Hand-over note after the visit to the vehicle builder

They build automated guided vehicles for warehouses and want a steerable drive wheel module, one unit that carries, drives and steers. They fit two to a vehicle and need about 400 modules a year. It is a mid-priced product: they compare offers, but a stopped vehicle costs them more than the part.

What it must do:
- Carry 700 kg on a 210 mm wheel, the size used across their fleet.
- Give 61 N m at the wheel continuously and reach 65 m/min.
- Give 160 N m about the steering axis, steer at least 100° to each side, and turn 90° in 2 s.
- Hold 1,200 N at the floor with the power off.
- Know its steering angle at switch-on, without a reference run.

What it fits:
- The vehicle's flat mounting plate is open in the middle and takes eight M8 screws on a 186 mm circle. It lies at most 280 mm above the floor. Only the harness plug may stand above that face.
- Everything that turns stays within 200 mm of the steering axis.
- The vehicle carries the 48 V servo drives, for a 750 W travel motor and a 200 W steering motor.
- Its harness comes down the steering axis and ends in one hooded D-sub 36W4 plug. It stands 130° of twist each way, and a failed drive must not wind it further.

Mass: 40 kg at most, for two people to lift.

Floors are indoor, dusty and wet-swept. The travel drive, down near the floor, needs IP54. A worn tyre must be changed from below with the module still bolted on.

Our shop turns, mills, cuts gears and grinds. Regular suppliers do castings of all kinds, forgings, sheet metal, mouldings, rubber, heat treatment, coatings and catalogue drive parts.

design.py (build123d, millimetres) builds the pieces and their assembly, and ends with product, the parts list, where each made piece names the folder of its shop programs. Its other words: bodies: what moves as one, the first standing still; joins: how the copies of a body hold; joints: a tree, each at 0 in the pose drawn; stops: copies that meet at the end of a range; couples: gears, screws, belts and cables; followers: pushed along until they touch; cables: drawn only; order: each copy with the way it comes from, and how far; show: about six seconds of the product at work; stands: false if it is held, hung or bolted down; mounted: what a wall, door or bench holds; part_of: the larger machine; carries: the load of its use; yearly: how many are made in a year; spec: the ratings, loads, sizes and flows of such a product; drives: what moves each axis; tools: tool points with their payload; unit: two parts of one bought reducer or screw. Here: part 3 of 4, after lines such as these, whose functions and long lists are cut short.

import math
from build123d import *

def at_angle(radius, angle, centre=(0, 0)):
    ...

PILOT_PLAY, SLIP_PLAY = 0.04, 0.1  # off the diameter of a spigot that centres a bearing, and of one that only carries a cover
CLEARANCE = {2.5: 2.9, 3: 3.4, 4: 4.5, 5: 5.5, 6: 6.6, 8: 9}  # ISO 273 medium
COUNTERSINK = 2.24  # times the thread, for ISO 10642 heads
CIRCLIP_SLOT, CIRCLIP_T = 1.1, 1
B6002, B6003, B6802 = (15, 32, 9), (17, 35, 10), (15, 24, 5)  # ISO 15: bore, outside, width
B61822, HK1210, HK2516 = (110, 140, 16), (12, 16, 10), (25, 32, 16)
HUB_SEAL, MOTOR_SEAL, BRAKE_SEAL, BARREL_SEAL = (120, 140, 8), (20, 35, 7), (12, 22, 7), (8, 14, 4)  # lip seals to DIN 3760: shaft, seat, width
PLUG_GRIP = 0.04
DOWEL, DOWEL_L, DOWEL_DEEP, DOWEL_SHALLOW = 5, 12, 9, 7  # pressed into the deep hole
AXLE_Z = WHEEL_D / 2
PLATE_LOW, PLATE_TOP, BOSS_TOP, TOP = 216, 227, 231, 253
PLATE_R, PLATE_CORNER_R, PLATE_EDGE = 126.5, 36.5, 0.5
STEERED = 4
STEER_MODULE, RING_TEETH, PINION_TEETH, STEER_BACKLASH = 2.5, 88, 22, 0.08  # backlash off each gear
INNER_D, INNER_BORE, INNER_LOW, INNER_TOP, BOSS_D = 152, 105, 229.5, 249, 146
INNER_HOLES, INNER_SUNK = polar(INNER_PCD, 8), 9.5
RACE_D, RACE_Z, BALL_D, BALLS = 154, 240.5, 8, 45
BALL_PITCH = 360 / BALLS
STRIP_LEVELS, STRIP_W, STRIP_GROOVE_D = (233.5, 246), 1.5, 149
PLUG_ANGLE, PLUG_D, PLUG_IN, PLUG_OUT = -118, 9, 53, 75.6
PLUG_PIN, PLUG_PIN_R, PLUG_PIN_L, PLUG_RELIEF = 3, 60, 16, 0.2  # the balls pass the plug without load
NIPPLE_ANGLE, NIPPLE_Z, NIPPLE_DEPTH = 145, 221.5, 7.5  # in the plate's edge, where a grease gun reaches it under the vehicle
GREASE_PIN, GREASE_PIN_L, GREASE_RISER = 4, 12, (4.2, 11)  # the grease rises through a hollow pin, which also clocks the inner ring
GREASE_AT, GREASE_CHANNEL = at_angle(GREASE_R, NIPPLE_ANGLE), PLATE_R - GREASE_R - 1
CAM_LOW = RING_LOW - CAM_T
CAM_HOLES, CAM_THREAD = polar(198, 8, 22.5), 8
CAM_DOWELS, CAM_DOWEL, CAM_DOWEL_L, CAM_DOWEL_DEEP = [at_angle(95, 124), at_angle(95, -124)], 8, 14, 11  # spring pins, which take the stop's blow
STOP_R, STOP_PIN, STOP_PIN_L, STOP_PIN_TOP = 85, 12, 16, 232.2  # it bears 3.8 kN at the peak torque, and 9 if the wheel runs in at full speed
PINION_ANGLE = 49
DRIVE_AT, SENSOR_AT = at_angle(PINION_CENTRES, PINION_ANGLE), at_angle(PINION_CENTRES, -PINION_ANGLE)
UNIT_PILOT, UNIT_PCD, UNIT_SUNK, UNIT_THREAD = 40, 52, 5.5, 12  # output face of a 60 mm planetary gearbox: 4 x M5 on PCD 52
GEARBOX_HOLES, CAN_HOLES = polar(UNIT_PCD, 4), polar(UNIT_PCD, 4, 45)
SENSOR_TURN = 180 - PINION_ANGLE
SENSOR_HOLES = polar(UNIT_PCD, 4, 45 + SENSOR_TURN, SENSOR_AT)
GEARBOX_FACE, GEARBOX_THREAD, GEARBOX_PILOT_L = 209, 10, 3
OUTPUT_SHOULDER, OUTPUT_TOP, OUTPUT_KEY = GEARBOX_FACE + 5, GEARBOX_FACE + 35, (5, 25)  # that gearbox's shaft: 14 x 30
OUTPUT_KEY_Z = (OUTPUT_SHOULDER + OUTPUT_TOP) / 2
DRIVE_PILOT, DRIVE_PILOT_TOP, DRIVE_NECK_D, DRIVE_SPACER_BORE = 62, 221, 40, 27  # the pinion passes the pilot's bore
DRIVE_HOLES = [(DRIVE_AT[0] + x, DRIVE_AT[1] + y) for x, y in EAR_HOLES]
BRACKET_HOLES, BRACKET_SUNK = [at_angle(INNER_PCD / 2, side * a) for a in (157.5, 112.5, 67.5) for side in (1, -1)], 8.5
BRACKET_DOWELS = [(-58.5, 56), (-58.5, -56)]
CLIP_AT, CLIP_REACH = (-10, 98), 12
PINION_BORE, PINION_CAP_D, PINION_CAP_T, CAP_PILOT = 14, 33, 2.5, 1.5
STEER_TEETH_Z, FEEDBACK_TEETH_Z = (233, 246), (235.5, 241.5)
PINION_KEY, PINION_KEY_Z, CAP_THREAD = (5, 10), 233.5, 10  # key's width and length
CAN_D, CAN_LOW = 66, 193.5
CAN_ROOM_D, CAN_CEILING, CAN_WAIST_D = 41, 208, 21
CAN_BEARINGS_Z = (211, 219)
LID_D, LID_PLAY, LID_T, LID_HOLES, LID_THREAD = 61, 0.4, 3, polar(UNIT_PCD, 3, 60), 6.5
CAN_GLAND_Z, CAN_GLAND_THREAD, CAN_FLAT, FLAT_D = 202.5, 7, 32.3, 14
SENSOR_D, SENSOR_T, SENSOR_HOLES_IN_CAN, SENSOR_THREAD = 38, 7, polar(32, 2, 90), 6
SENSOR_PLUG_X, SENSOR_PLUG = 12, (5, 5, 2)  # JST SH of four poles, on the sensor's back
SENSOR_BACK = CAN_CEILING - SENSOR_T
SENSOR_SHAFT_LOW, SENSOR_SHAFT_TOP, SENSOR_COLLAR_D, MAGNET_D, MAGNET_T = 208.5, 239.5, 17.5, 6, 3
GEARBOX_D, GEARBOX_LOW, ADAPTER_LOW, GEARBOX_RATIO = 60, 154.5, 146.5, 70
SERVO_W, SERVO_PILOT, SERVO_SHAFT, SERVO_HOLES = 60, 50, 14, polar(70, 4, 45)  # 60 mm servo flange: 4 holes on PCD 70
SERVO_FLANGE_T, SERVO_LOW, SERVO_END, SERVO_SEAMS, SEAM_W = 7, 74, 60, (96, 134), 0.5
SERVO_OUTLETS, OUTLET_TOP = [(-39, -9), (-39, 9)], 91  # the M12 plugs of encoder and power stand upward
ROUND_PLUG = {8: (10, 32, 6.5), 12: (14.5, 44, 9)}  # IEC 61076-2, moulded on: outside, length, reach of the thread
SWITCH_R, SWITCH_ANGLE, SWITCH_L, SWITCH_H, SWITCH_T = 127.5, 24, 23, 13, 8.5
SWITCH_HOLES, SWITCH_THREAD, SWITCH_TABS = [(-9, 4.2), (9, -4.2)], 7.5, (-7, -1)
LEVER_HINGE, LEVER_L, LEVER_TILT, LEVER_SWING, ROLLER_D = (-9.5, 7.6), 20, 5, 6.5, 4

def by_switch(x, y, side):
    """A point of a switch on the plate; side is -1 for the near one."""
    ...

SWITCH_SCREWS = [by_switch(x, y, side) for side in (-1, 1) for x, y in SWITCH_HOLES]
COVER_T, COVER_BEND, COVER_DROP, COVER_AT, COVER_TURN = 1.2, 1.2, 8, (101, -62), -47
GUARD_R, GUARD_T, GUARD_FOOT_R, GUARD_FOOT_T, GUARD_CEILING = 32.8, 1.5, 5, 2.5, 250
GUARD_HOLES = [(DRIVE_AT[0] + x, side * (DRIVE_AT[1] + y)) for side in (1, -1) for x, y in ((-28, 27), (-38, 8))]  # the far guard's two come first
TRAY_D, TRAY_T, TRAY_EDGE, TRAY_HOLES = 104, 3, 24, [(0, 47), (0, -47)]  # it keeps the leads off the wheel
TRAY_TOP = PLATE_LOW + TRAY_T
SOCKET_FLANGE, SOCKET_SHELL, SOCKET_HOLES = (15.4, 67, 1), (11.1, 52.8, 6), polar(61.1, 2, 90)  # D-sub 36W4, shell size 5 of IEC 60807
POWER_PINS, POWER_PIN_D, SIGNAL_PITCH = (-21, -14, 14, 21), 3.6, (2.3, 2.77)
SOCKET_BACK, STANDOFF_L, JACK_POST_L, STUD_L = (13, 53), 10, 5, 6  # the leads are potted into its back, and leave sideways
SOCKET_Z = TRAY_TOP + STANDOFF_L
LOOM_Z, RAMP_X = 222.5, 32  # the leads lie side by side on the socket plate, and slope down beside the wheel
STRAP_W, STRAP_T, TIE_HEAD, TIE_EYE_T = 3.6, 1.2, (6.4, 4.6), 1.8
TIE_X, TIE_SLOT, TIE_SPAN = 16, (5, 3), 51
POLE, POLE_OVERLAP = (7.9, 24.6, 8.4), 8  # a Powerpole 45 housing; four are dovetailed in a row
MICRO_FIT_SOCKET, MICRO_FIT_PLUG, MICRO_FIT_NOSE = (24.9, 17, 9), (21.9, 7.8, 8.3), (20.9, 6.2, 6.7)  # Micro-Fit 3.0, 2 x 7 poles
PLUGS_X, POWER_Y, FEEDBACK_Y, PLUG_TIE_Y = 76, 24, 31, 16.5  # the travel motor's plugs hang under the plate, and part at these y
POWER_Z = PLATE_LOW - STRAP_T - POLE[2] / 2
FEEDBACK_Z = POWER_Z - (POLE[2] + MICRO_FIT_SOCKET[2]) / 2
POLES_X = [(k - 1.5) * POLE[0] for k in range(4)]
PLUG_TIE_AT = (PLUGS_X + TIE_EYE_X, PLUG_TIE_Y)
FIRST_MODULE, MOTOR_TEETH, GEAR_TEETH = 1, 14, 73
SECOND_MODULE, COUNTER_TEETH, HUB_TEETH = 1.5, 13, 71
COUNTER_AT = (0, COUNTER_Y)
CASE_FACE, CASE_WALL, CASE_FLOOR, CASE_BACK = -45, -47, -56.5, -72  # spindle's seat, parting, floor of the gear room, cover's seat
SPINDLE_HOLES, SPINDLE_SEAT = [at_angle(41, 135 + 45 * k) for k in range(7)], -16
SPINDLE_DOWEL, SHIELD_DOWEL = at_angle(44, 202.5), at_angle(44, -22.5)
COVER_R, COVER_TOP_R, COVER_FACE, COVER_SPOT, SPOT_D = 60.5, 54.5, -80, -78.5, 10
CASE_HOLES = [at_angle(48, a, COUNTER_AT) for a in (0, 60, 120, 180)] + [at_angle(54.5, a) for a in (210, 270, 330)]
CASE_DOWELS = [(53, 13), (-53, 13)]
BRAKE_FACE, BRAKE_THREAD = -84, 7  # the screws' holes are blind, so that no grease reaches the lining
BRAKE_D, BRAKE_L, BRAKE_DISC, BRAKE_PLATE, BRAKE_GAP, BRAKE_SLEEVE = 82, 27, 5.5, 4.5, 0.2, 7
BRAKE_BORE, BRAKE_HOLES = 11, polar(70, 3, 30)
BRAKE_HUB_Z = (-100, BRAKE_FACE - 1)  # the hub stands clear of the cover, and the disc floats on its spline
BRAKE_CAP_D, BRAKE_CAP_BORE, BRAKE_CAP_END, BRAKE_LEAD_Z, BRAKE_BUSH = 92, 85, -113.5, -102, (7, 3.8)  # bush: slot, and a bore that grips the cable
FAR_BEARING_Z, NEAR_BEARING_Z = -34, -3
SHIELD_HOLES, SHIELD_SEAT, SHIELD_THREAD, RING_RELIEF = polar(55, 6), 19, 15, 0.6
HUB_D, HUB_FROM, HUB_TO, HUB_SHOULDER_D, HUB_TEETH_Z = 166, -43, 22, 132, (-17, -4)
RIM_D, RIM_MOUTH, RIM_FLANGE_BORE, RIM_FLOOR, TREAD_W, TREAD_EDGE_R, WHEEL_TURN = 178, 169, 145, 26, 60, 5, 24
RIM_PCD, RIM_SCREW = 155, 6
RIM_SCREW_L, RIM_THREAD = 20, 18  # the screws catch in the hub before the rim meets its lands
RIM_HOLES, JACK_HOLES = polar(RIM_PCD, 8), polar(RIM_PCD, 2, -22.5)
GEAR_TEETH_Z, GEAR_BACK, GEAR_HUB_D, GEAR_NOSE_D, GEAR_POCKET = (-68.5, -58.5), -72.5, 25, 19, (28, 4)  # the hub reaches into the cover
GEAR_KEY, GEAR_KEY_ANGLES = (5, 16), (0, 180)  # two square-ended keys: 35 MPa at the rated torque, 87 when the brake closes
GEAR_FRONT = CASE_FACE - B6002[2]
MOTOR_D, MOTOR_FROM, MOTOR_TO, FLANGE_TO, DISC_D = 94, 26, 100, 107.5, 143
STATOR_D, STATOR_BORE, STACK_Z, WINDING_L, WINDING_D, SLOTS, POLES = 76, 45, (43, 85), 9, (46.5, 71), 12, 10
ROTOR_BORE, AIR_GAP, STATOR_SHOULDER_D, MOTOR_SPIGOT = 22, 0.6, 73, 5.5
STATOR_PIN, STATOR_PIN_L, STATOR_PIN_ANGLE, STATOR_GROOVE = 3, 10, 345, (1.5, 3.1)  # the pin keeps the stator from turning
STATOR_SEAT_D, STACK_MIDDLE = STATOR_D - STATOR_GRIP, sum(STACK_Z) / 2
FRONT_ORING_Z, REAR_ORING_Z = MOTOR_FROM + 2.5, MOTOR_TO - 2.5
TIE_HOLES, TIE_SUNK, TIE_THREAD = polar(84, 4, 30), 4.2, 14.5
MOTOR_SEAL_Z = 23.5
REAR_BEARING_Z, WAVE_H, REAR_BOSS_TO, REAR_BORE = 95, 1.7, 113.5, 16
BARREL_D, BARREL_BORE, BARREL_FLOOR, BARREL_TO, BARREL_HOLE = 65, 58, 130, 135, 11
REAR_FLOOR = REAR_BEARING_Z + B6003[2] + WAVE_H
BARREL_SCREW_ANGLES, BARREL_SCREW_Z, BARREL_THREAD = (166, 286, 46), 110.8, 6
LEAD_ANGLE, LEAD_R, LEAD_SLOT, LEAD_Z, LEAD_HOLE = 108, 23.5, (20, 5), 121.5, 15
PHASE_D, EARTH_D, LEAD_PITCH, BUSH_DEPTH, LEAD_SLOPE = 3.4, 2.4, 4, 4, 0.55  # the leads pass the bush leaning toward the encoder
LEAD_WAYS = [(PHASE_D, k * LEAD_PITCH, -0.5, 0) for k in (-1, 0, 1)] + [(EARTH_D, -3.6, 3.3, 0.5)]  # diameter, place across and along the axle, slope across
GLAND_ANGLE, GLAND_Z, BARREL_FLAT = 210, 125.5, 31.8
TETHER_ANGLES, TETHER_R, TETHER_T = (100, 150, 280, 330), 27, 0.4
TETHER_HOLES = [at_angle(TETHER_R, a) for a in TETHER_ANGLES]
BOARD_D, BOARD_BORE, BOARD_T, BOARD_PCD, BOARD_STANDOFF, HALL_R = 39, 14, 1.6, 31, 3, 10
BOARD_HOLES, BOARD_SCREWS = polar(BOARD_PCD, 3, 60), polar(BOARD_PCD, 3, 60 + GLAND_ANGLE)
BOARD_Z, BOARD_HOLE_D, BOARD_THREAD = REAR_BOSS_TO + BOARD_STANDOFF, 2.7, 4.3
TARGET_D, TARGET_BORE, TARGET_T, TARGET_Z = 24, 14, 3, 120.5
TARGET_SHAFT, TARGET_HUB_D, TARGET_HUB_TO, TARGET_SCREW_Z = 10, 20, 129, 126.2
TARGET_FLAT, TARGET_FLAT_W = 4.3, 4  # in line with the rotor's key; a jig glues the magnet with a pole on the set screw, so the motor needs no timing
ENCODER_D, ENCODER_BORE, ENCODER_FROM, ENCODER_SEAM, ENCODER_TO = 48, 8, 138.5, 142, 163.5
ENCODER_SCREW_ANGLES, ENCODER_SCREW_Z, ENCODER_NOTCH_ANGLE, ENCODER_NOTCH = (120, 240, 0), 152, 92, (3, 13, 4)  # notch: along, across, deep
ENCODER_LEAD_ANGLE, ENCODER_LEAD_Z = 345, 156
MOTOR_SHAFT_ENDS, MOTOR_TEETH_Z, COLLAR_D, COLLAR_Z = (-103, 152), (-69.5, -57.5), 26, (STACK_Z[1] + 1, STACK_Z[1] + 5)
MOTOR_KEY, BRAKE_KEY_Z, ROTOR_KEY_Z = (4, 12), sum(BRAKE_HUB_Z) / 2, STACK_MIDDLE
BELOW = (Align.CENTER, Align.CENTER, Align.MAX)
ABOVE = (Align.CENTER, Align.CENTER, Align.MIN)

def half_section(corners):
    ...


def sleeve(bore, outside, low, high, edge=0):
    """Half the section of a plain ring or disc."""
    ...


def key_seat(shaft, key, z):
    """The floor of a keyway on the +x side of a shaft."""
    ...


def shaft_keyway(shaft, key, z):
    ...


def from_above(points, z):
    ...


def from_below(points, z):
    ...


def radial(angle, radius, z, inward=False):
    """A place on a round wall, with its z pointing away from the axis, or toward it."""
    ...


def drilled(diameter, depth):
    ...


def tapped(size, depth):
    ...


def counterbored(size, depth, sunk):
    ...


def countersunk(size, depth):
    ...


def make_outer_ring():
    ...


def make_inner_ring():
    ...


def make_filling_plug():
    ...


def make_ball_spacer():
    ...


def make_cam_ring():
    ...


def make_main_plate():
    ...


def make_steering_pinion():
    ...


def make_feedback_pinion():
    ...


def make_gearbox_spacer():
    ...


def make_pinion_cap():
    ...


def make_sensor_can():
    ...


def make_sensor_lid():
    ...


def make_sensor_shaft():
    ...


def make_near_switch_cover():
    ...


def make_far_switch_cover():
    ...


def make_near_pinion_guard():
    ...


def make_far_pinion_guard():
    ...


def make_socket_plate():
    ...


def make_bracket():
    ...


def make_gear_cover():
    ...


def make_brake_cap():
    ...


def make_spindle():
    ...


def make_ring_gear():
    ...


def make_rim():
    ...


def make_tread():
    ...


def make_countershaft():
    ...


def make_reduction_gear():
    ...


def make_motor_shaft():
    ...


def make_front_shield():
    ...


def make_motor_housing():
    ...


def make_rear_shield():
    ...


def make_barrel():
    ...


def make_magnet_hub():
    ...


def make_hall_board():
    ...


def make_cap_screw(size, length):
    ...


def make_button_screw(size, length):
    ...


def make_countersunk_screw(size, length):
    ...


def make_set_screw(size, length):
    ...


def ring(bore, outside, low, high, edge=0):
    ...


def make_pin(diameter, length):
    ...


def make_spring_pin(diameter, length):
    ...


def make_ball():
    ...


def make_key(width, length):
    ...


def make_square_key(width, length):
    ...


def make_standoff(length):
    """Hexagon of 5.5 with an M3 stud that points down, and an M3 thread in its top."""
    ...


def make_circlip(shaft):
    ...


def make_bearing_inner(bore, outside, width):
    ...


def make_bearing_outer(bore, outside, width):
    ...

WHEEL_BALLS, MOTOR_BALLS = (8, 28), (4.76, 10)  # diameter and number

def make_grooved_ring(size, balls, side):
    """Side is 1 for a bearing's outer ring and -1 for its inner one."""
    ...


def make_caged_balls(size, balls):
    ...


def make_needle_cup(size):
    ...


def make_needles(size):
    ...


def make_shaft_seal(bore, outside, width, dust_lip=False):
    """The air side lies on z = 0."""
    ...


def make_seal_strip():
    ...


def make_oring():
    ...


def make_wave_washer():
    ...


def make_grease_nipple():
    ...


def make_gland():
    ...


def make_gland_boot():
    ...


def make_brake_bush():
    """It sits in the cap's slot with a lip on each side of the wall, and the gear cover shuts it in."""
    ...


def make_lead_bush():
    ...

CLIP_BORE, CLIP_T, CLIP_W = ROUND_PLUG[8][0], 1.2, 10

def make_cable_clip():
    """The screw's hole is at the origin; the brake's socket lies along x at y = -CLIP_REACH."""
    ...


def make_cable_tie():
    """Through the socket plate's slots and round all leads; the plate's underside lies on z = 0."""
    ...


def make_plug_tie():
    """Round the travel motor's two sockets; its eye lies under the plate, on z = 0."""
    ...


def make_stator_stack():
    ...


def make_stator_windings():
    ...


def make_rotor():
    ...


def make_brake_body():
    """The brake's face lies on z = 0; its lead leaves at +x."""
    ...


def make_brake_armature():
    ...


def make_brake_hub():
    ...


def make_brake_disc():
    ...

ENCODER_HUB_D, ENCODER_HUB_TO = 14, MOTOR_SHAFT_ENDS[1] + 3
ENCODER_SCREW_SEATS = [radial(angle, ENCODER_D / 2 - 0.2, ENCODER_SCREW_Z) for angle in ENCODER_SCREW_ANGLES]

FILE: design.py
ON_NOTCH = radial(ENCODER_NOTCH_ANGLE, ENCODER_D / 2, ENCODER_TO - ENCODER_NOTCH[0])


def make_encoder_flange():
    with BuildPart() as flange:
        revolve(sleeve(ENCODER_HUB_D + 0.1, ENCODER_D - 1, ENCODER_FROM, ENCODER_SEAM, 0.3), Axis.Z)
        for angle in TETHER_ANGLES:  # spring tether
            with BuildSketch(Plane.XZ.rotated((0, 0, angle))):
                inner = TETHER_R - 5
                Polygon((inner, BARREL_TO), (TETHER_R + 3, BARREL_TO), (TETHER_R + 3, BARREL_TO + TETHER_T), (inner + TETHER_T, BARREL_TO + TETHER_T),
                        (inner + TETHER_T, ENCODER_FROM + 1), (inner, ENCODER_FROM + 1), align=None)
            extrude(amount=4, both=True)
        with Locations(*from_above(TETHER_HOLES, BARREL_TO + TETHER_T)):
            drilled(CLEARANCE[2.5], TETHER_T)
    return flange.part


def make_encoder_body():
    with BuildPart() as body:
        revolve(sleeve(ENCODER_HUB_D + 0.1, ENCODER_D, ENCODER_SEAM, ENCODER_TO, 0.8), Axis.Z)
        with Locations(radial(ENCODER_LEAD_ANGLE, ENCODER_D / 2 - 1, ENCODER_LEAD_Z)):
            Cylinder(3.5, 4, align=ABOVE)  # cable outlet
        with Locations(*ENCODER_SCREW_SEATS):
            countersunk(2.5, 6)
            Cylinder(COUNTERSINK * 2.5 / 2, 1, align=ABOVE, mode=Mode.SUBTRACT)
        with Locations(ON_NOTCH):
            Box(*ENCODER_NOTCH, align=(Align.MIN, Align.CENTER, Align.MAX), mode=Mode.SUBTRACT)
    return body.part


def make_encoder_hub():
    with BuildPart() as hub:
        revolve(half_section([(ENCODER_BORE, BARREL_TO + 1, 0.3), (ENCODER_HUB_D, BARREL_TO + 1), (ENCODER_HUB_D, ENCODER_HUB_TO), (CLEARANCE[3], ENCODER_HUB_TO),
                              (CLEARANCE[3], MOTOR_SHAFT_ENDS[1]), (ENCODER_BORE, MOTOR_SHAFT_ENDS[1])]), Axis.Z)
    return hub.part


def make_encoder_lid():
    with BuildPart() as lid:
        revolve(half_section([(0, ENCODER_TO - 3), (ENCODER_HUB_D + 0.1, ENCODER_TO - 3, 0.4), (ENCODER_HUB_D + 0.1, ENCODER_TO), (ENCODER_D - 2, ENCODER_TO),
                              (ENCODER_D - 2, ENCODER_TO + 2, 0.8), (0, ENCODER_TO + 2)]), Axis.Z)
        with Locations(ON_NOTCH):  # its tab closes the spare cable outlet
            Box(ENCODER_NOTCH[0] + 2, *ENCODER_NOTCH[1:], align=(Align.MIN, Align.CENTER, Align.MAX))
        revolve(sleeve(0, ENCODER_D, ENCODER_SEAM, ENCODER_TO + 3), Axis.Z, mode=Mode.INTERSECT)
    return lid.part


def make_angle_sensor():
    long, wide, high = SENSOR_PLUG
    with BuildPart() as sensor:
        revolve(half_section([(0, SENSOR_BACK), (SENSOR_D, SENSOR_BACK, 0.5), (SENSOR_D, CAN_CEILING), (26, CAN_CEILING),
                              (26, CAN_CEILING - 1.5), (0, CAN_CEILING - 1.5)]), Axis.Z)
        with Locations(*from_above(SENSOR_HOLES_IN_CAN, CAN_CEILING)):
            drilled(CLEARANCE[2.5], SENSOR_T)
        with Locations((SENSOR_PLUG_X - 1.5, 0, SENSOR_BACK)):  # its socket, open toward the gland
            Box(long - 1, wide + 1, high + 0.6, align=BELOW)
        with Locations((SENSOR_PLUG_X, 0, SENSOR_BACK)):
            Box(*SENSOR_PLUG, align=BELOW, mode=Mode.SUBTRACT)
    return sensor.part


def make_sensor_plug():
    long, wide, high = SENSOR_PLUG
    with BuildPart() as plug:
        Box(long, wide + PLUG_GRIP, high, align=BELOW)
        with Locations((long / 2 - 0.5, 0, 0)):
            Box(1, wide + 1.6, high, align=BELOW)  # ears to pull it by
    return plug.part


OUTPUT_D, CARRIER_D, CARRIER_Z, INPUT_D, INPUT_TOP, SUN_D = 17, 44, (186, 194), 24, 180, 10
CLAMP_D, CLAMP_TOP, CLAMP_SLIT, CLAMP_SCREW = 32, 167, 1.5, (11, 3, 161)
ON_CLAMP = Location(CLAMP_SCREW, (-90, 0, 0))

def make_gearbox_case():
    pilot_top = GEARBOX_FACE + GEARBOX_PILOT_L
    with BuildPart() as case:
        revolve(half_section([(CLAMP_D + 3, GEARBOX_LOW), (GEARBOX_D, GEARBOX_LOW), (GEARBOX_D, GEARBOX_FACE, 0.6), (UNIT_PILOT - PILOT_PLAY, GEARBOX_FACE),
                              (UNIT_PILOT - PILOT_PLAY, pilot_top, 0.5), (OUTPUT_D + 0.06, pilot_top), (OUTPUT_D + 0.06, CARRIER_Z[1] + 0.05),
                              (CARRIER_D + 2, CARRIER_Z[1] + 0.05), (CARRIER_D + 2, CARRIER_Z[0] - 0.05), (12, CARRIER_Z[0] - 0.05),
                              (12, INPUT_TOP + 0.05), (INPUT_D + 0.06, INPUT_TOP + 0.05), (INPUT_D + 0.06, CLAMP_TOP + 0.05), (CLAMP_D + 3, CLAMP_TOP + 0.05)]), Axis.Z)
        with Locations(ON_CLAMP * Pos(0, 0, GEARBOX_D / 2)):  # for the clamp screw's key
            drilled(8, GEARBOX_D / 2)
        with Locations(*from_above(GEARBOX_HOLES, GEARBOX_FACE)):
            tapped(5, GEARBOX_THREAD)
    return case.part


def make_gearbox_adapter():
    with BuildPart() as adapter:
        with BuildSketch(Plane.XY.offset(ADAPTER_LOW)):
            RectangleRounded(SERVO_W, SERVO_W, 4)
            Circle(9, mode=Mode.SUBTRACT)
            with Locations(*SERVO_HOLES):
                Circle(2, mode=Mode.SUBTRACT)
        extrude(amount=GEARBOX_LOW - ADAPTER_LOW)
        with Locations(*from_below([(0, 0)], ADAPTER_LOW)):
            drilled(SERVO_PILOT, 3.5)
    return adapter.part


def make_gearbox_input():
    with BuildPart() as sun:
        revolve(half_section([(SERVO_SHAFT, GEARBOX_LOW + 0.05, 0.5), (CLAMP_D, GEARBOX_LOW + 0.05), (CLAMP_D, CLAMP_TOP), (INPUT_D, CLAMP_TOP), (INPUT_D, INPUT_TOP),
                              (SUN_D, INPUT_TOP), (SUN_D, CARRIER_Z[0] + 4), (0, CARRIER_Z[0] + 4), (0, INPUT_TOP - 3), (SERVO_SHAFT, INPUT_TOP - 3)]), Axis.Z)
        with Locations((0, 0, GEARBOX_LOW)):
            Box(CLAMP_D, CLAMP_SLIT, INPUT_TOP - GEARBOX_LOW - 4, align=(Align.MIN, Align.CENTER, Align.MIN), mode=Mode.SUBTRACT)
        with Locations(ON_CLAMP * Pos(0, 0, CLAMP_D / 2)):
            counterbored(4, CLAMP_D / 2 + CLAMP_SCREW[1], CLAMP_D / 2)
            drilled(4, 1.5 * CLAMP_D)
    return sun.part


def make_gearbox_output():
    with BuildPart() as shaft:
        revolve(half_section([(0, CARRIER_Z[0] + 4.5), (SUN_D + 1, CARRIER_Z[0] + 4.5), (SUN_D + 1, CARRIER_Z[0]), (CARRIER_D, CARRIER_Z[0]),
                              (CARRIER_D, CARRIER_Z[1]), (OUTPUT_D, CARRIER_Z[1]), (OUTPUT_D, OUTPUT_SHOULDER), (PINION_BORE - 0.01, OUTPUT_SHOULDER),
                              (PINION_BORE - 0.01, OUTPUT_TOP, 0.5), (0, OUTPUT_TOP)]), Axis.Z)
        extrude(shaft_keyway(PINION_BORE, OUTPUT_KEY, OUTPUT_KEY_Z), OUTPUT_KEY[0], mode=Mode.SUBTRACT)
        with Locations((0, 0, OUTPUT_TOP)):
            tapped(5, CAP_THREAD)
    return shaft.part


SERVO_ROTOR_D, SERVO_ROTOR_Z = 28, (88, 128)


def round_nose(size):
    """The threaded cup of an M8 or M12 plug, with the rib that keys it; its pins are left out"""
    reach, cup = ROUND_PLUG[size][2], 0.7 * size
    with BuildPart() as nose:
        revolve(half_section([(0, 0), (size, 0), (size, reach + 1, 0.5), (cup, reach + 1), (cup, 1), (0, 1)]), Axis.Z)
        with Locations((cup / 2, 0, 0)):
            Box(1.2, 1, reach + 1, align=ABOVE)
    return nose.part


def round_body(size, face):
    """Half the section of a moulded-on body with its bend relief, from a face upward."""
    outside, length, _ = ROUND_PLUG[size]
    return half_section([(0, face), (outside, face, 0.4), (outside, 0.8 * length), (0.6 * outside, 0.8 * length + 1), (0.55 * outside, length), (0, length)])


def make_round_socket(size):
    """The ring nut's mouth lies on z = 0, and the cable leaves upward."""
    reach, insert = ROUND_PLUG[size][2], 0.7 * size - 0.2
    with BuildPart() as socket:
        revolve(round_body(size, 0), Axis.Z)
        revolve(sleeve(insert, size, 0, reach), Axis.Z, mode=Mode.SUBTRACT)
        revolve(sleeve(0, size, 0, 1), Axis.Z, mode=Mode.SUBTRACT)
        with Locations((insert / 2, 0, 0)):
            Box(1.4, 1.2, reach, align=ABOVE, mode=Mode.SUBTRACT)  # keyway
    return socket.part


def make_brake_plug():
    """Its nose points down from z = 0."""
    with BuildPart() as plug:
        revolve(round_body(8, 0), Axis.Z)
        add(round_nose(8), rotation=(180, 0, 0))
    return plug.part


def make_servo_case():
    with BuildPart() as case:
        with BuildSketch(Plane.XY.offset(ADAPTER_LOW)):
            RectangleRounded(SERVO_W - 1, SERVO_W - 1, 4)
            with Locations(*SERVO_HOLES):
                Circle(CLEARANCE[4] / 2, mode=Mode.SUBTRACT)
        extrude(amount=SERVO_LOW - ADAPTER_LOW)
        with BuildSketch(Plane.XY.offset(SERVO_LOW)):  # the corners are hollowed for the screws
            with PolarLocations(math.hypot(*SERVO_HOLES[0]) + 5, 4, 45):
                SlotCenterToCenter(10, 9)
        extrude(amount=ADAPTER_LOW - SERVO_FLANGE_T - SERVO_LOW, mode=Mode.SUBTRACT)
        revolve(sleeve(0, SERVO_PILOT - PILOT_PLAY, ADAPTER_LOW - 1, ADAPTER_LOW + 3, 0.4), Axis.Z)
        revolve(sleeve(0, 50, SERVO_END, SERVO_LOW + 2, 1.5), Axis.Z)  # encoder's cover
        for z in SERVO_SEAMS:  # between end cap, stator and flange
            with BuildSketch(Plane.XY.offset(z)):
                Rectangle(SERVO_W, SERVO_W)
                Rectangle(SERVO_W - 1 - 2 * SEAM_W, SERVO_W - 1 - 2 * SEAM_W, mode=Mode.SUBTRACT)
            extrude(amount=SEAM_W, mode=Mode.SUBTRACT)
        with Locations((SERVO_OUTLETS[0][0] + 2, 0, OUTLET_TOP)):
            Box(20, 34, 14, align=BELOW)  # terminal box
        with Locations(*from_above(SERVO_OUTLETS, OUTLET_TOP)):
            add(round_nose(12))
        revolve(sleeve(0, SERVO_SHAFT + 0.06, SERVO_ROTOR_Z[0], ADAPTER_LOW + 3), Axis.Z, mode=Mode.SUBTRACT)
        revolve(sleeve(0, SERVO_ROTOR_D + 1, SERVO_ROTOR_Z[0] - 0.05, SERVO_ROTOR_Z[1] + 0.05), Axis.Z, mode=Mode.SUBTRACT)
    return case.part


def make_servo_rotor():
    with BuildPart() as rotor:
        revolve(sleeve(0, SERVO_ROTOR_D, *SERVO_ROTOR_Z), Axis.Z)
        revolve(sleeve(0, SERVO_SHAFT, SERVO_ROTOR_Z[0], ADAPTER_LOW + 30, 0.5), Axis.Z)
    return rotor.part


def make_switch_body():
    """It lies about z = 0, with its lever toward +y."""
    with BuildPart() as body:
        with BuildSketch():
            RectangleRounded(SWITCH_L, SWITCH_H, 1)
            with Locations(LEVER_HINGE):
                Rectangle(3, 3)
            with Locations(*SWITCH_HOLES):
                Circle(1.3, mode=Mode.SUBTRACT)
        extrude(amount=SWITCH_T / 2, both=True)
        with Locations(LEVER_HINGE):
            Box(3, 2.2, 4, mode=Mode.SUBTRACT)
            Box(3, 3, 4, align=(Align.CENTER, Align.MIN, Align.CENTER), mode=Mode.SUBTRACT)
            Cylinder(0.65, SWITCH_T - 2, mode=Mode.SUBTRACT)
        with Locations(*[(x, -SWITCH_H / 2 - 1.5) for x in SWITCH_TABS]):
            Box(0.5, 3, 2.8)
    return body.part


def make_switch_lever():
    with BuildPart() as lever:
        with Locations(LEVER_HINGE):
            Cylinder(0.6, SWITCH_T - 2.1)
        with Locations(Location((*LEVER_HINGE, 0), (0, 0, LEVER_TILT))):
            with Locations((LEVER_L / 2, 0.3)):
                Box(LEVER_L, 0.4, 3.9)
            with Locations((LEVER_L, 1.7, -1.7), (LEVER_L, 1.7, 1.7)):
                Box(2.4, 3.2, 0.4)
            with Locations((LEVER_L, 2.9)):
                Cylinder(ROLLER_D / 2, 2.8)
                Cylinder(0.6, 3.8)
    return lever.part


PLUG_SKEW, PLUG_L, PLUG_ROOT = 204, 16, (SWITCH_TABS[0] - 1, -SWITCH_H / 2 - 2.2)


def make_switch_plug():
    with BuildPart() as plug:
        with Locations((sum(SWITCH_TABS) / 2, -SWITCH_H / 2)):
            Box(10, 4.4, 5.5, align=(Align.CENTER, Align.MAX, Align.CENTER))
        with BuildSketch(Plane((*PLUG_ROOT, 0), x_dir=(0, 0, 1), z_dir=(*at_angle(1, PLUG_SKEW), 0))):
            SlotOverall(5.5, 4)
        extrude(amount=PLUG_L)
        with Locations(*[(x, -SWITCH_H / 2 - 1.5) for x in SWITCH_TABS]):
            Box(0.5 - PLUG_GRIP, 3, 2.8, mode=Mode.SUBTRACT)
    return plug.part


def make_travel_plug():
    """The leads leave toward +y. Turned over, it is its own socket: each tongue enters the other's hood."""
    (wide, long, high), wall = POLE, 0.5
    with BuildPart() as plug:
        with Locations(*[(x, 0) for x in POLES_X]):
            with Locations((0, long / 2, 0)):
                Box(wide, long - POLE_OVERLAP, high)
            Box(wide, POLE_OVERLAP, high / 2, align=ABOVE)
            with Locations((0, 0, high / 4)):
                Box(wide - 2 * wall, POLE_OVERLAP, high / 2 - 2 * wall, mode=Mode.SUBTRACT)
            with Locations((0, 0, -high / 4)):
                Box(wide - 2 * wall + PLUG_GRIP, POLE_OVERLAP, high / 2 - 2 * wall)
    return plug.part


def micro_fit_nose(grip=0):
    """The section of the plug's nose, with the corner that keys it. It is extruded toward -y."""
    with BuildSketch(Plane.XZ) as nose:
        Rectangle(MICRO_FIT_NOSE[0] + grip, MICRO_FIT_NOSE[2])
        chamfer(nose.vertices().group_by(Axis.Y)[-1].sort_by(Axis.X)[-1], 1)
    return nose.sketch


def make_feedback_socket():
    with BuildPart() as socket:
        Box(*MICRO_FIT_SOCKET, align=(Align.CENTER, Align.MAX, Align.CENTER))
        extrude(micro_fit_nose(), MICRO_FIT_NOSE[1], mode=Mode.SUBTRACT)
    return socket.part


def make_feedback_plug():
    _, long, high = MICRO_FIT_PLUG
    with BuildPart() as plug:
        Box(*MICRO_FIT_PLUG, align=(Align.CENTER, Align.MIN, Align.CENTER))
        extrude(micro_fit_nose(PLUG_GRIP), MICRO_FIT_NOSE[1])
        with Locations((0, long / 2, -high / 2)):
            Box(3.4, 1.5, 2.6, align=BELOW)
        with Locations((0, long, -high / 2 - 1.6)):
            Box(3.4, long + 4, 1, align=(Align.CENTER, Align.MAX, Align.MAX))  # thumb latch
    return plug.part


def make_harness_socket():
    """The flange's underside lies on z = 0."""
    (wide, long, thick), (across, along, high) = SOCKET_FLANGE, SOCKET_SHELL
    with BuildPart() as socket:
        with BuildSketch():
            RectangleRounded(wide, long, 1)
            with Locations(*SOCKET_HOLES):
                Circle(3.1 / 2, mode=Mode.SUBTRACT)
        extrude(amount=thick)
        with BuildSketch():
            RectangleRounded(*SOCKET_BACK, 2)
        extrude(amount=0.5 - STANDOFF_L)
        with BuildSketch(Plane.XY.offset(thick)) as shell:  # the D that keys it
            Trapezoid(along + 2, across + 1, 80, rotation=90)
            fillet(shell.vertices(), 3)
            offset(amount=-0.5, mode=Mode.SUBTRACT)
        extrude(amount=high)
        with Locations(*[(0, y, thick) for y in POWER_PINS]):
            Cylinder(POWER_PIN_D / 2, high - 0.5, align=ABOVE)
        with Locations((0, 0, thick)), GridLocations(*SIGNAL_PITCH, 4, 8):
            Cylinder(0.5, high - 1, align=ABOVE)
    return socket.part


# ---------------------------------------------------------------- places

ON_AXLE = Location(Plane((0, 0, AXLE_Z), x_dir=(0, 1, 0), z_dir=(1, 0, 0)))


def meshing(phase, teeth, way, mate_teeth):
    """How far a gear is turned to mesh with one that is turned by phase; way leads from that one to it."""
    return (way + 180 + ((way - phase) * teeth / 360 + 0.5) * 360 / mate_teeth) % (360 / mate_teeth)


COUNTER_TURN = (90 - (90 - WHEEL_TURN) * HUB_TEETH / COUNTER_TEETH) % (360 / COUNTER_TEETH)
ON_RING = Rot(0, 0, -STEERED)
ON_WHEEL = ON_AXLE * Rot(0, 0, WHEEL_TURN)
ON_COUNTER = ON_AXLE * Pos(*COUNTER_AT) * Rot(0, 0, COUNTER_TURN)
ON_ROTOR = ON_AXLE * Rot(0, 0, meshing(COUNTER_TURN, GEAR_TEETH, -90, MOTOR_TEETH))
ON_DRIVE, ON_CAN = Pos(*DRIVE_AT), Pos(*SENSOR_AT) * Rot(0, 0, SENSOR_TURN)
ON_STEERING_PINION = Pos(*DRIVE_AT) * Rot(0, 0, meshing(-STEERED, RING_TEETH, PINION_ANGLE, PINION_TEETH))
ON_FEEDBACK_PINION = Pos(*SENSOR_AT) * Rot(0, 0, meshing(-STEERED, RING_TEETH, -PINION_ANGLE, PINION_TEETH))
ON_SWITCHES = [Pos(*by_switch(0, 0, side), PLATE_TOP + SWITCH_T / 2) * Rot(0, 0, side * (SWITCH_ANGLE - 90)) * Rot(90 + 90 * side, 0, 0) for side in (-1, 1)]
BALL_ANGLES = [(BALLS - 1 - k) * BALL_PITCH for k in range(BALLS)]  # from the filling hole
SPACER_ANGLES = [angle - BALL_PITCH / 2 for angle in BALL_ANGLES]
FLIPPED = Rot(180, 0, 0)
GLAND_SEATS = [ON_AXLE * radial(GLAND_ANGLE, BARREL_FLAT, GLAND_Z), ON_CAN * radial(0, CAN_FLAT, CAN_GLAND_Z)]
ON_BRAKE_SOCKET = Pos(CLIP_AT[0] - 18, CLIP_AT[1] - CLIP_REACH, PLATE_LOW - CLIP_T - CLIP_BORE / 2) * Rot(0, 90, 0)
ON_BRAKE_PLUG = ON_BRAKE_SOCKET * Pos(0, 0, -1) * FLIPPED
ON_SERVO_PLUGS = [ON_DRIVE * place for place in from_above(SERVO_OUTLETS, OUTLET_TOP + 1)]
ON_POWER, ON_FEEDBACK = Pos(PLUGS_X, POWER_Y, POWER_Z), Pos(PLUGS_X, FEEDBACK_Y, FEEDBACK_Z)
CAP_SEATS = [ON_STEERING_PINION * Pos(0, 0, STEER_TEETH_Z[1]), ON_FEEDBACK_PINION * Pos(0, 0, FEEDBACK_TEETH_Z[1])]
DOWEL_SEATS = ([ON_AXLE * Pos(*SPINDLE_DOWEL, CASE_FACE - 7), ON_AXLE * Pos(*SHIELD_DOWEL, NEAR_BEARING_Z - 7)]
               + [ON_AXLE * place * Pos(0, 0, -7) for place in from_below(CASE_DOWELS, CASE_BACK)] + from_above(BRACKET_DOWELS, PLATE_LOW - 7))


def copies(piece, places, on=Location()):
    return [on * place * piece for place in places]


if __name__ == "__main__":
    motor_bearings = [Pos(0, 0, CASE_FACE), Pos(0, 0, REAR_BEARING_Z)]
    wheel_bearings = [Pos(0, 0, FAR_BEARING_Z), Pos(0, 0, NEAR_BEARING_Z)]
    sensor_bearings = [Pos(0, 0, z) for z in CAN_BEARINGS_Z]
    counter_bearing, needle_seat = Pos(0, 0, GEAR_FRONT), Pos(0, 0, NEAR_BEARING_Z + 0.3)
    gear_key_seat = Location(key_seat(B6002[0], GEAR_KEY, GEAR_BACK + GEAR_KEY[1] / 2))
    on_brake = ON_AXLE * Pos(0, 0, BRAKE_FACE)
    cover_z = PLATE_TOP + SWITCH_T
    assembly = Compound(children=[
        ON_RING * make_outer_ring(),  # Outer ring-1
        ON_RING * Pos(0, 0, CAM_LOW) * make_cam_ring(),  # Cam ring-1
        *copies(make_countersunk_screw(4, 10), from_below(CAM_HOLES, CAM_LOW), ON_RING),  # Cam screw
        *copies(make_spring_pin(CAM_DOWEL, CAM_DOWEL_L), from_below(CAM_DOWELS, CAM_LOW - 0.5), ON_RING),  # Cam dowel
        *copies(make_ball(), [Rot(0, 0, PLUG_ANGLE + a) * Pos(RACE_D / 2, 0, RACE_Z) for a in BALL_ANGLES]),  # Ball
        *copies(make_ball_spacer(), [Rot(0, 0, PLUG_ANGLE + a) * Pos(RACE_D / 2 - 0.15, 0, RACE_Z) * Rot(90, 0, 0) for a in SPACER_ANGLES]),  # Ball spacer
        Location() * make_inner_ring(),  # Inner ring-1
        Rot(0, 0, PLUG_ANGLE) * make_filling_plug(),  # Filling plug-1
        Pos(*at_angle(PLUG_PIN_R, PLUG_ANGLE), RACE_Z + PLUG_PIN_L / 2) * make_spring_pin(PLUG_PIN, PLUG_PIN_L),  # Plug pin-1
        radial(NIPPLE_ANGLE, PLATE_R, NIPPLE_Z) * make_grease_nipple(),  # Grease nipple-1
        Pos(*GREASE_AT, BOSS_TOP + GREASE_PIN_L / 2) * make_spring_pin(GREASE_PIN, GREASE_PIN_L),  # Grease pin-1
        *copies(make_seal_strip(), [Pos(0, 0, z) for z in STRIP_LEVELS]),  # Seal strip
        *copies(make_cap_screw(8, 20), from_above(INNER_HOLES, INNER_TOP - INNER_SUNK)),  # Ring screw
        Location() * make_main_plate(),  # Main plate-1
        *copies(make_cap_screw(8, 20), from_above(BRACKET_HOLES, BOSS_TOP - BRACKET_SUNK)),  # Bracket screw
        Pos(STOP_R, 0, STOP_PIN_TOP - STOP_PIN_L) * ring(0, STOP_PIN, 0, STOP_PIN_L, 0.4),  # Stop pin-1
        *copies(make_pin(DOWEL, DOWEL_L), DOWEL_SEATS),  # Dowel
        ON_DRIVE * make_gearbox_case(),  # Steering gearbox case-1
        ON_DRIVE * make_gearbox_adapter(),  # Steering gearbox adapter-1
        ON_DRIVE * make_gearbox_input(),  # Steering gearbox input-1
        ON_DRIVE * ON_CLAMP * make_cap_screw(4, 10),  # Clamp screw-1
        ON_STEERING_PINION * make_gearbox_output(),  # Steering gearbox output-1
        ON_DRIVE * make_servo_case(),  # Steering servo case-1
        ON_DRIVE * make_servo_rotor(),  # Steering servo rotor-1
        *copies(make_cap_screw(4, 14), from_below(SERVO_HOLES, ADAPTER_LOW - SERVO_FLANGE_T), ON_DRIVE),  # Servo screw
        ON_DRIVE * make_gearbox_spacer(),  # Gearbox spacer-1
        ON_DRIVE * Pos(0, 0, PLATE_LOW) * make_needle_cup(HK2516),  # Pinion needle cup-1
        ON_DRIVE * Pos(0, 0, PLATE_LOW) * make_needles(HK2516),  # Pinion needles-1
        *copies(make_cap_screw(5, 20), from_above(GEARBOX_HOLES, DRIVE_PILOT_TOP), ON_DRIVE),  # Gearbox screw
        *copies(make_cap_screw(6, 16), from_below(DRIVE_HOLES, GEARBOX_FACE)),  # Drive screw
        *copies(make_cap_screw(5, 16), from_above(SENSOR_HOLES, PLATE_TOP - UNIT_SUNK)),  # Can screw
        ON_STEERING_PINION * make_steering_pinion(),  # Steering pinion-1
        ON_FEEDBACK_PINION * make_feedback_pinion(),  # Feedback pinion-1
        ON_STEERING_PINION * Location(key_seat(PINION_BORE, OUTPUT_KEY, OUTPUT_KEY_Z)) * make_key(*OUTPUT_KEY),  # Steering key-1
        ON_FEEDBACK_PINION * Location(key_seat(PINION_BORE, PINION_KEY, PINION_KEY_Z)) * make_key(*PINION_KEY),  # Sensor key-1
        *copies(make_pinion_cap(), CAP_SEATS),  # Pinion cap
        *copies(make_countersunk_screw(5, 12), [seat * Pos(0, 0, PINION_CAP_T) for seat in CAP_SEATS]),  # Cap screw
        ON_CAN * make_sensor_can(),  # Sensor can-1
        ON_FEEDBACK_PINION * make_sensor_shaft(),  # Sensor shaft-1
        *copies(make_bearing_inner(*B6802), sensor_bearings, ON_CAN),  # Sensor bearing inner
        *copies(make_bearing_outer(*B6802), sensor_bearings, ON_CAN),  # Sensor bearing outer
        *copies(make_circlip(15), [ON_CAN * Pos(0, 0, CAN_BEARINGS_Z[0] - CIRCLIP_T), ON_COUNTER * Pos(0, 0, GEAR_BACK - CIRCLIP_T)]),  # Circlip
        ON_CAN * Pos(0, 0, SENSOR_SHAFT_LOW - 1) * ring(0, MAGNET_D, 0, MAGNET_T, 0.2),  # Sensor magnet-1
        ON_CAN * make_angle_sensor(),  # Angle sensor-1
        ON_CAN * Pos(SENSOR_PLUG_X, 0, SENSOR_BACK) * make_sensor_plug(),  # Sensor plug-1
        *copies(make_cap_screw(2.5, 12), from_below(SENSOR_HOLES_IN_CAN, SENSOR_BACK), ON_CAN),  # Sensor screw
        ON_CAN * Pos(0, 0, CAN_LOW) * make_sensor_lid(),  # Sensor lid-1
        *copies(make_countersunk_screw(3, 8), from_below(LID_HOLES, CAN_LOW), ON_CAN),  # Lid screw
        *copies(make_switch_body(), ON_SWITCHES),  # Limit switch
        *copies(make_switch_lever(), ON_SWITCHES),  # Limit switch lever
        *copies(make_switch_plug(), ON_SWITCHES),  # Switch plug
        Pos(*COVER_AT, cover_z) * Rot(0, 0, COVER_TURN) * make_near_switch_cover(),  # Near switch cover-1
        Pos(COVER_AT[0], -COVER_AT[1], cover_z) * Rot(0, 0, -COVER_TURN) * make_far_switch_cover(),  # Far switch cover-1
        *copies(make_button_screw(2.5, 16), from_above(SWITCH_SCREWS, cover_z + COVER_T)),  # Switch screw
        Location() * make_near_pinion_guard(),  # Near pinion guard-1
        Location() * make_far_pinion_guard(),  # Far pinion guard-1
        *copies(make_button_screw(4, 8), from_above(GUARD_HOLES, PLATE_TOP + GUARD_FOOT_T)),  # Guard screw
        Pos(0, 0, PLATE_LOW) * make_socket_plate(),  # Socket plate-1
        *copies(make_button_screw(4, 8), from_above(TRAY_HOLES, TRAY_TOP)),  # Socket plate screw
        *copies(make_standoff(STANDOFF_L), from_above(SOCKET_HOLES, TRAY_TOP)),  # Socket standoff
        Pos(0, 0, SOCKET_Z) * make_harness_socket(),  # Harness socket-1
        *copies(make_standoff(JACK_POST_L), from_above(SOCKET_HOLES, SOCKET_Z + SOCKET_FLANGE[2])),  # Socket screw
        *copies(make_travel_plug(), [Location(), FLIPPED], ON_POWER),  # Travel plug
        ON_FEEDBACK * make_feedback_socket(),  # Feedback socket-1
        ON_FEEDBACK * make_feedback_plug(),  # Feedback plug-1
        ON_SERVO_PLUGS[0] * make_round_socket(12),  # Servo encoder plug-1
        ON_SERVO_PLUGS[1] * make_round_socket(12),  # Steering plug-1
        ON_BRAKE_SOCKET * make_round_socket(8),  # Brake socket-1
        ON_BRAKE_PLUG * make_brake_plug(),  # Brake plug-1
        Pos(TIE_X, 0, PLATE_LOW) * make_cable_tie(),  # Cable tie-1
        Pos(PLUGS_X, PLUG_TIE_Y, PLATE_LOW) * make_plug_tie(),  # Plug tie-1
        Pos(*CLIP_AT, PLATE_LOW) * Rot(0, 180, 0) * make_cable_clip(),  # Cable clip-1
        *copies(make_button_screw(4, 8), from_below([CLIP_AT], PLATE_LOW - 2 * CLIP_T) + from_below([PLUG_TIE_AT], PLATE_LOW - TIE_EYE_T)),  # Clip screw
        ON_AXLE * make_bracket(),  # Bracket-1
        ON_AXLE * make_gear_cover(),  # Gear cover-1
        *copies(make_cap_screw(5, 16), from_below(CASE_HOLES, COVER_SPOT), ON_AXLE),  # Cover screw
        ON_AXLE * Pos(0, 0, CASE_BACK - BRAKE_SEAL[2]) * make_shaft_seal(*BRAKE_SEAL),  # Brake seal-1
        on_brake * make_brake_body(),  # Brake body-1
        on_brake * make_brake_armature(),  # Brake armature-1
        ON_ROTOR * Pos(0, 0, BRAKE_FACE - BRAKE_GAP / 2) * make_brake_disc(),  # Brake disc-1
        ON_ROTOR * make_brake_hub(),  # Brake hub-1
        ON_ROTOR * Location(key_seat(BRAKE_BORE, MOTOR_KEY, BRAKE_KEY_Z)) * make_key(*MOTOR_KEY),  # Brake key-1
        ON_ROTOR * Pos(0, 0, BRAKE_HUB_Z[0] - CIRCLIP_T) * make_circlip(BRAKE_BORE),  # Brake circlip-1
        ON_AXLE * make_brake_cap(),  # Brake cap-1
        *copies(make_cap_screw(4, 35), from_below(BRAKE_HOLES, BRAKE_CAP_END), ON_AXLE),  # Brake screw
        ON_AXLE * radial(0, BRAKE_CAP_D / 2, BRAKE_LEAD_Z) * make_brake_bush(),  # Brake bush-1
        ON_AXLE * make_spindle(),  # Spindle-1
        *copies(make_cap_screw(8, 40), from_above(SPINDLE_HOLES, SPINDLE_SEAT), ON_AXLE),  # Spindle screw
        ON_COUNTER * make_countershaft(),  # Countershaft-1
        *copies(make_square_key(*GEAR_KEY), [Rot(0, 0, a) * gear_key_seat for a in GEAR_KEY_ANGLES], ON_COUNTER),  # Gear key
        ON_COUNTER * make_reduction_gear(),  # Reduction gear-1
        ON_COUNTER * counter_bearing * make_bearing_inner(*B6002),  # Countershaft bearing inner-1
        ON_COUNTER * counter_bearing * make_bearing_outer(*B6002),  # Countershaft bearing outer-1
        ON_COUNTER * needle_seat * make_needle_cup(HK1210),  # Needle cup-1
        ON_COUNTER * needle_seat * make_needles(HK1210),  # Needles-1
        ON_WHEEL * make_ring_gear(),  # Ring gear-1
        *copies(make_grooved_ring(B61822, WHEEL_BALLS, -1), wheel_bearings, ON_AXLE),  # Wheel bearing inner
        *copies(make_grooved_ring(B61822, WHEEL_BALLS, 1), wheel_bearings, ON_AXLE),  # Wheel bearing outer
        *copies(make_caged_balls(B61822, WHEEL_BALLS), wheel_bearings, ON_AXLE),  # Wheel bearing balls
        *copies(make_shaft_seal(*HUB_SEAL, dust_lip=True), [Pos(0, 0, HUB_FROM), Pos(0, 0, HUB_TO) * FLIPPED], ON_AXLE),  # Hub seal
        ON_WHEEL * make_rim(),  # Rim-1
        ON_WHEEL * make_tread(),  # Tread-1
        *copies(make_cap_screw(RIM_SCREW, RIM_SCREW_L), from_above(RIM_HOLES, RIM_FLOOR), ON_WHEEL),  # Rim screw
        ON_AXLE * make_front_shield(),  # Front shield-1
        *copies(make_cap_screw(6, 35), from_above(SHIELD_HOLES, SHIELD_SEAT), ON_AXLE),  # Shield screw
        ON_AXLE * Pos(0, 0, MOTOR_SEAL_Z + MOTOR_SEAL[2]) * FLIPPED * make_shaft_seal(*MOTOR_SEAL),  # Motor seal-1
        *copies(make_oring(), [Pos(0, 0, FRONT_ORING_Z), Pos(0, 0, REAR_ORING_Z)], ON_AXLE),  # O-ring
        ON_ROTOR * make_motor_shaft(),  # Motor shaft-1
        ON_ROTOR * make_rotor(),  # Travel rotor-1
        ON_ROTOR * Location(key_seat(ROTOR_BORE, MOTOR_KEY, ROTOR_KEY_Z)) * make_key(*MOTOR_KEY),  # Rotor key-1
        ON_AXLE * make_stator_stack(),  # Travel stator-1
        ON_AXLE * radial(STATOR_PIN_ANGLE, MOTOR_D / 2 - 0.3, STACK_MIDDLE, inward=True) * make_pin(STATOR_PIN, STATOR_PIN_L),  # Stator pin-1
        ON_AXLE * make_stator_windings(),  # Travel windings-1
        *copies(make_grooved_ring(B6003, MOTOR_BALLS, -1), motor_bearings, ON_AXLE),  # Motor bearing inner
        *copies(make_grooved_ring(B6003, MOTOR_BALLS, 1), motor_bearings, ON_AXLE),  # Motor bearing outer

        *copies(make_caged_balls(B6003, MOTOR_BALLS), motor_bearings, ON_AXLE),  # Motor bearing balls
        ON_AXLE * Pos(0, 0, REAR_FLOOR - WAVE_H) * make_wave_washer(),  # Wave washer-1
        ON_AXLE * make_motor_housing(),  # Motor housing-1
        ON_AXLE * make_rear_shield(),  # Rear shield-1
        *copies(make_cap_screw(4, 90), from_above(TIE_HOLES, FLANGE_TO - TIE_SUNK), ON_AXLE),  # Tie screw
        ON_AXLE * Pos(0, 0, BOARD_Z) * Rot(0, 0, GLAND_ANGLE) * make_hall_board(),  # Hall board-1
        *copies(ring(BOARD_HOLE_D, 5, 0, BOARD_STANDOFF), from_above(BOARD_SCREWS, REAR_BOSS_TO), ON_AXLE),  # Board spacer
        *copies(make_cap_screw(2.5, 8), from_above(BOARD_SCREWS, BOARD_Z + BOARD_T), ON_AXLE),  # Board screw
        ON_ROTOR * ring(TARGET_BORE, TARGET_D, TARGET_Z, TARGET_Z + TARGET_T, 0.2),  # Commutation magnet-1
        ON_ROTOR * make_magnet_hub(),  # Magnet hub-1
        ON_ROTOR * radial(0, TARGET_FLAT + 5, TARGET_SCREW_Z) * make_set_screw(3, 5),  # Magnet screw-1
        ON_AXLE * make_barrel(),  # Barrel-1
        ON_AXLE * Pos(0, 0, BARREL_TO) * FLIPPED * make_shaft_seal(*BARREL_SEAL),  # Barrel seal-1
        *copies(make_button_screw(3, 8), [radial(a, BARREL_D / 2, BARREL_SCREW_Z) for a in BARREL_SCREW_ANGLES], ON_AXLE),  # Barrel screw
        ON_AXLE * radial(LEAD_ANGLE, BARREL_D / 2, LEAD_Z) * make_lead_bush(),  # Lead bush-1
        *copies(make_gland(), GLAND_SEATS),  # Cable gland
        *copies(make_gland_boot(), GLAND_SEATS),  # Gland boot
        ON_AXLE * make_encoder_flange(),  # Encoder flange-1
        ON_AXLE * make_encoder_body(),  # Encoder body-1
        *copies(make_countersunk_screw(2.5, 5), ENCODER_SCREW_SEATS, ON_AXLE),  # Encoder cover screw
        ON_AXLE * make_encoder_hub(),  # Encoder hub-1
        ON_AXLE * make_encoder_lid(),  # Encoder lid-1
        ON_AXLE * Pos(0, 0, ENCODER_HUB_TO) * make_cap_screw(3, 10),  # Encoder screw-1
        *copies(make_cap_screw(2.5, 5), from_above(TETHER_HOLES, BARREL_TO + TETHER_T), ON_AXLE),  # Tether screw
    ])

# ---------------------------------------------------------------- leads


def lead(d, finish, corners):
    """A cable along straight runs between corners, which are rounded as widely as the runs allow."""
    points = [Vector(p) for p in corners]
    runs = [b - a for a, b in zip(points, points[1:])]
    turns = [0, *(math.tan(math.radians(a.get_angle(b)) / 2) for a, b in zip(runs, runs[1:])), 0]
    room = [run.length / (a + b + 1e-9) for run, a, b in zip(runs, turns, turns[1:])]
    through = [(points[0], runs[0])]
    for k in range(1, len(runs)):
        cut = turns[k] * min(room[k - 1], room[k], 25)
        for point, way in ((points[k] - runs[k - 1].normalized() * cut, runs[k - 1]), (points[k] + runs[k].normalized() * cut, runs[k])):
            if (point - through[-1][0]).length > 0.5 and (point - points[-1]).length > 0.5:
                through.append((point, way))
    through.append((points[-1], runs[-1]))
    return {"d": d, "finish": finish, "through": [["carrier", list(p), list(way.normalized())] for p, way in through]}


def round_axle(radius, angle, x, aside=0):
    y, z = at_angle(aside, angle + 90, at_angle(radius, angle))
    return (x, y, AXLE_Z + z)


def on(place, x, y, z):
    return tuple((place * Pos(x, y, z)).position)


ROW_Y, ROW_Z, ROW_PITCH = 58, 72, 4.2  # the travel motor's leads run back in a row along its far side
SWITCH_TURN = 6.8  # the near switch's leads turn out from under its cover so far behind the plug
SWITCH_LEAD_D, SWITCH_LEADS_Z, LOOM_GAP = 2.2, 191, 0.4
# The leads in their order on the socket plate, with their diameters.
LOOM = {"sensor": 3.5, "earth": EARTH_D, "blue": PHASE_D, "green": PHASE_D, "yellow": PHASE_D, "feedback": 5.5,
        **dict.fromkeys(("near 1", "near 2", "far 1", "far 2"), SWITCH_LEAD_D), "servo encoder": 4.5, "servo power": 5, "brake": 4}
POLE_LEADS = {"yellow": "#d8d048 plastic", "green": "#1f6b4a plastic", "blue": "#2f6fc0 plastic", "earth": "#d8d048 plastic"}  # in the order of the poles
POLE_END = POLE[1] - POLE_OVERLAP / 2


def loom_y(name):
    widths = [d + LOOM_GAP for d in LOOM.values()]
    k = list(LOOM).index(name)
    return sum(widths[:k]) + (widths[k] - sum(widths)) / 2


def to_socket(name, corners, low, finish="black rubber"):
    """A lead of the loom. From a height under the plate it slopes up through the bore, and runs over the socket plate into the socket's back."""
    y = loom_y(name)
    return lead(LOOM[name], finish, [*corners, (RAMP_X + LOOM_Z - low, y, low), (RAMP_X, y, LOOM_Z), (SOCKET_BACK[0] / 2, y, LOOM_Z)])


def from_plug(name, x, y, z, finish="black rubber"):
    return to_socket(name, [(x, y, z), (x, loom_y(name), z)], z, finish)


def to_travel_plug(pole):
    """Side by side between the two motors, and up to the plate."""
    x = PLUGS_X + POLES_X[pole]
    return [(x, ROW_Y, ROW_Z + ROW_PITCH * (pole + 1)), (x, ROW_Y, POWER_Z), (x, POWER_Y + POLE_END, POWER_Z)]


def to_feedback_plug(row, side):
    """Up beside the power leads, and in front of them to the plug."""
    wide, x, y = PLUGS_X + side * 20, PLUGS_X + side * 4, ROW_Y - 5.5
    return [(wide, ROW_Y, ROW_Z + ROW_PITCH * row), (wide, y, 145), (x, y, 178), (x, y, FEEDBACK_Z), (x, FEEDBACK_Y + MICRO_FIT_PLUG[1], FEEDBACK_Z)]


def from_winding(way, start, reach):
    """Along the rear shield's slot, where it begins so far to the side, and out through its hole in the bush."""
    (_, aside, along, skew), middle = way, BARREL_D / 2 - BUSH_DEPTH / 2
    through = [round_axle(middle + out, LEAD_ANGLE, LEAD_Z + along + LEAD_SLOPE * out, aside + skew * out) for out in (LEAD_R - 0.4 - middle, -1, 2.5, reach)]
    return [round_axle(LEAD_R, LEAD_ANGLE, STACK_Z[1] + WINDING_L, start), *through]


def phase_lead(name, x):
    """More than halfway round the barrel."""
    pole = list(POLE_LEADS).index(name)
    way, r = LEAD_WAYS[2 - pole], 39 - 1.5 * pole
    wrap = [round_axle(47, 160, x - 0.7 * way[1]), round_axle(r, 205, x), round_axle(r, 255, x), round_axle(r + 1, 295, x), (x, ROW_Y, ROW_Z + ROW_PITCH * (pole + 1))]
    return lead(PHASE_D, POLE_LEADS[name], from_winding(way, way[1] + 2.5, 22) + wrap + to_travel_plug(pole))


def switch_lead(name, side, level, turn, way):
    start = [on(ON_SWITCHES[side > 0], *at_angle(reach, PLUG_SKEW, PLUG_ROOT), -side * level) for reach in (PLUG_L, PLUG_L + turn)]
    return to_socket(name, start + [(*way[0], start[0][2]), *way[1:-1], (way[-1], loom_y(name), SWITCH_LEADS_Z)], SWITCH_LEADS_Z)


def servo_lead(name, plug, turn, low):
    x, y, top = on(plug, 0, 0, ROUND_PLUG[12][1])
    return to_socket(name, [(x, y, top), (x, y, turn)], low)
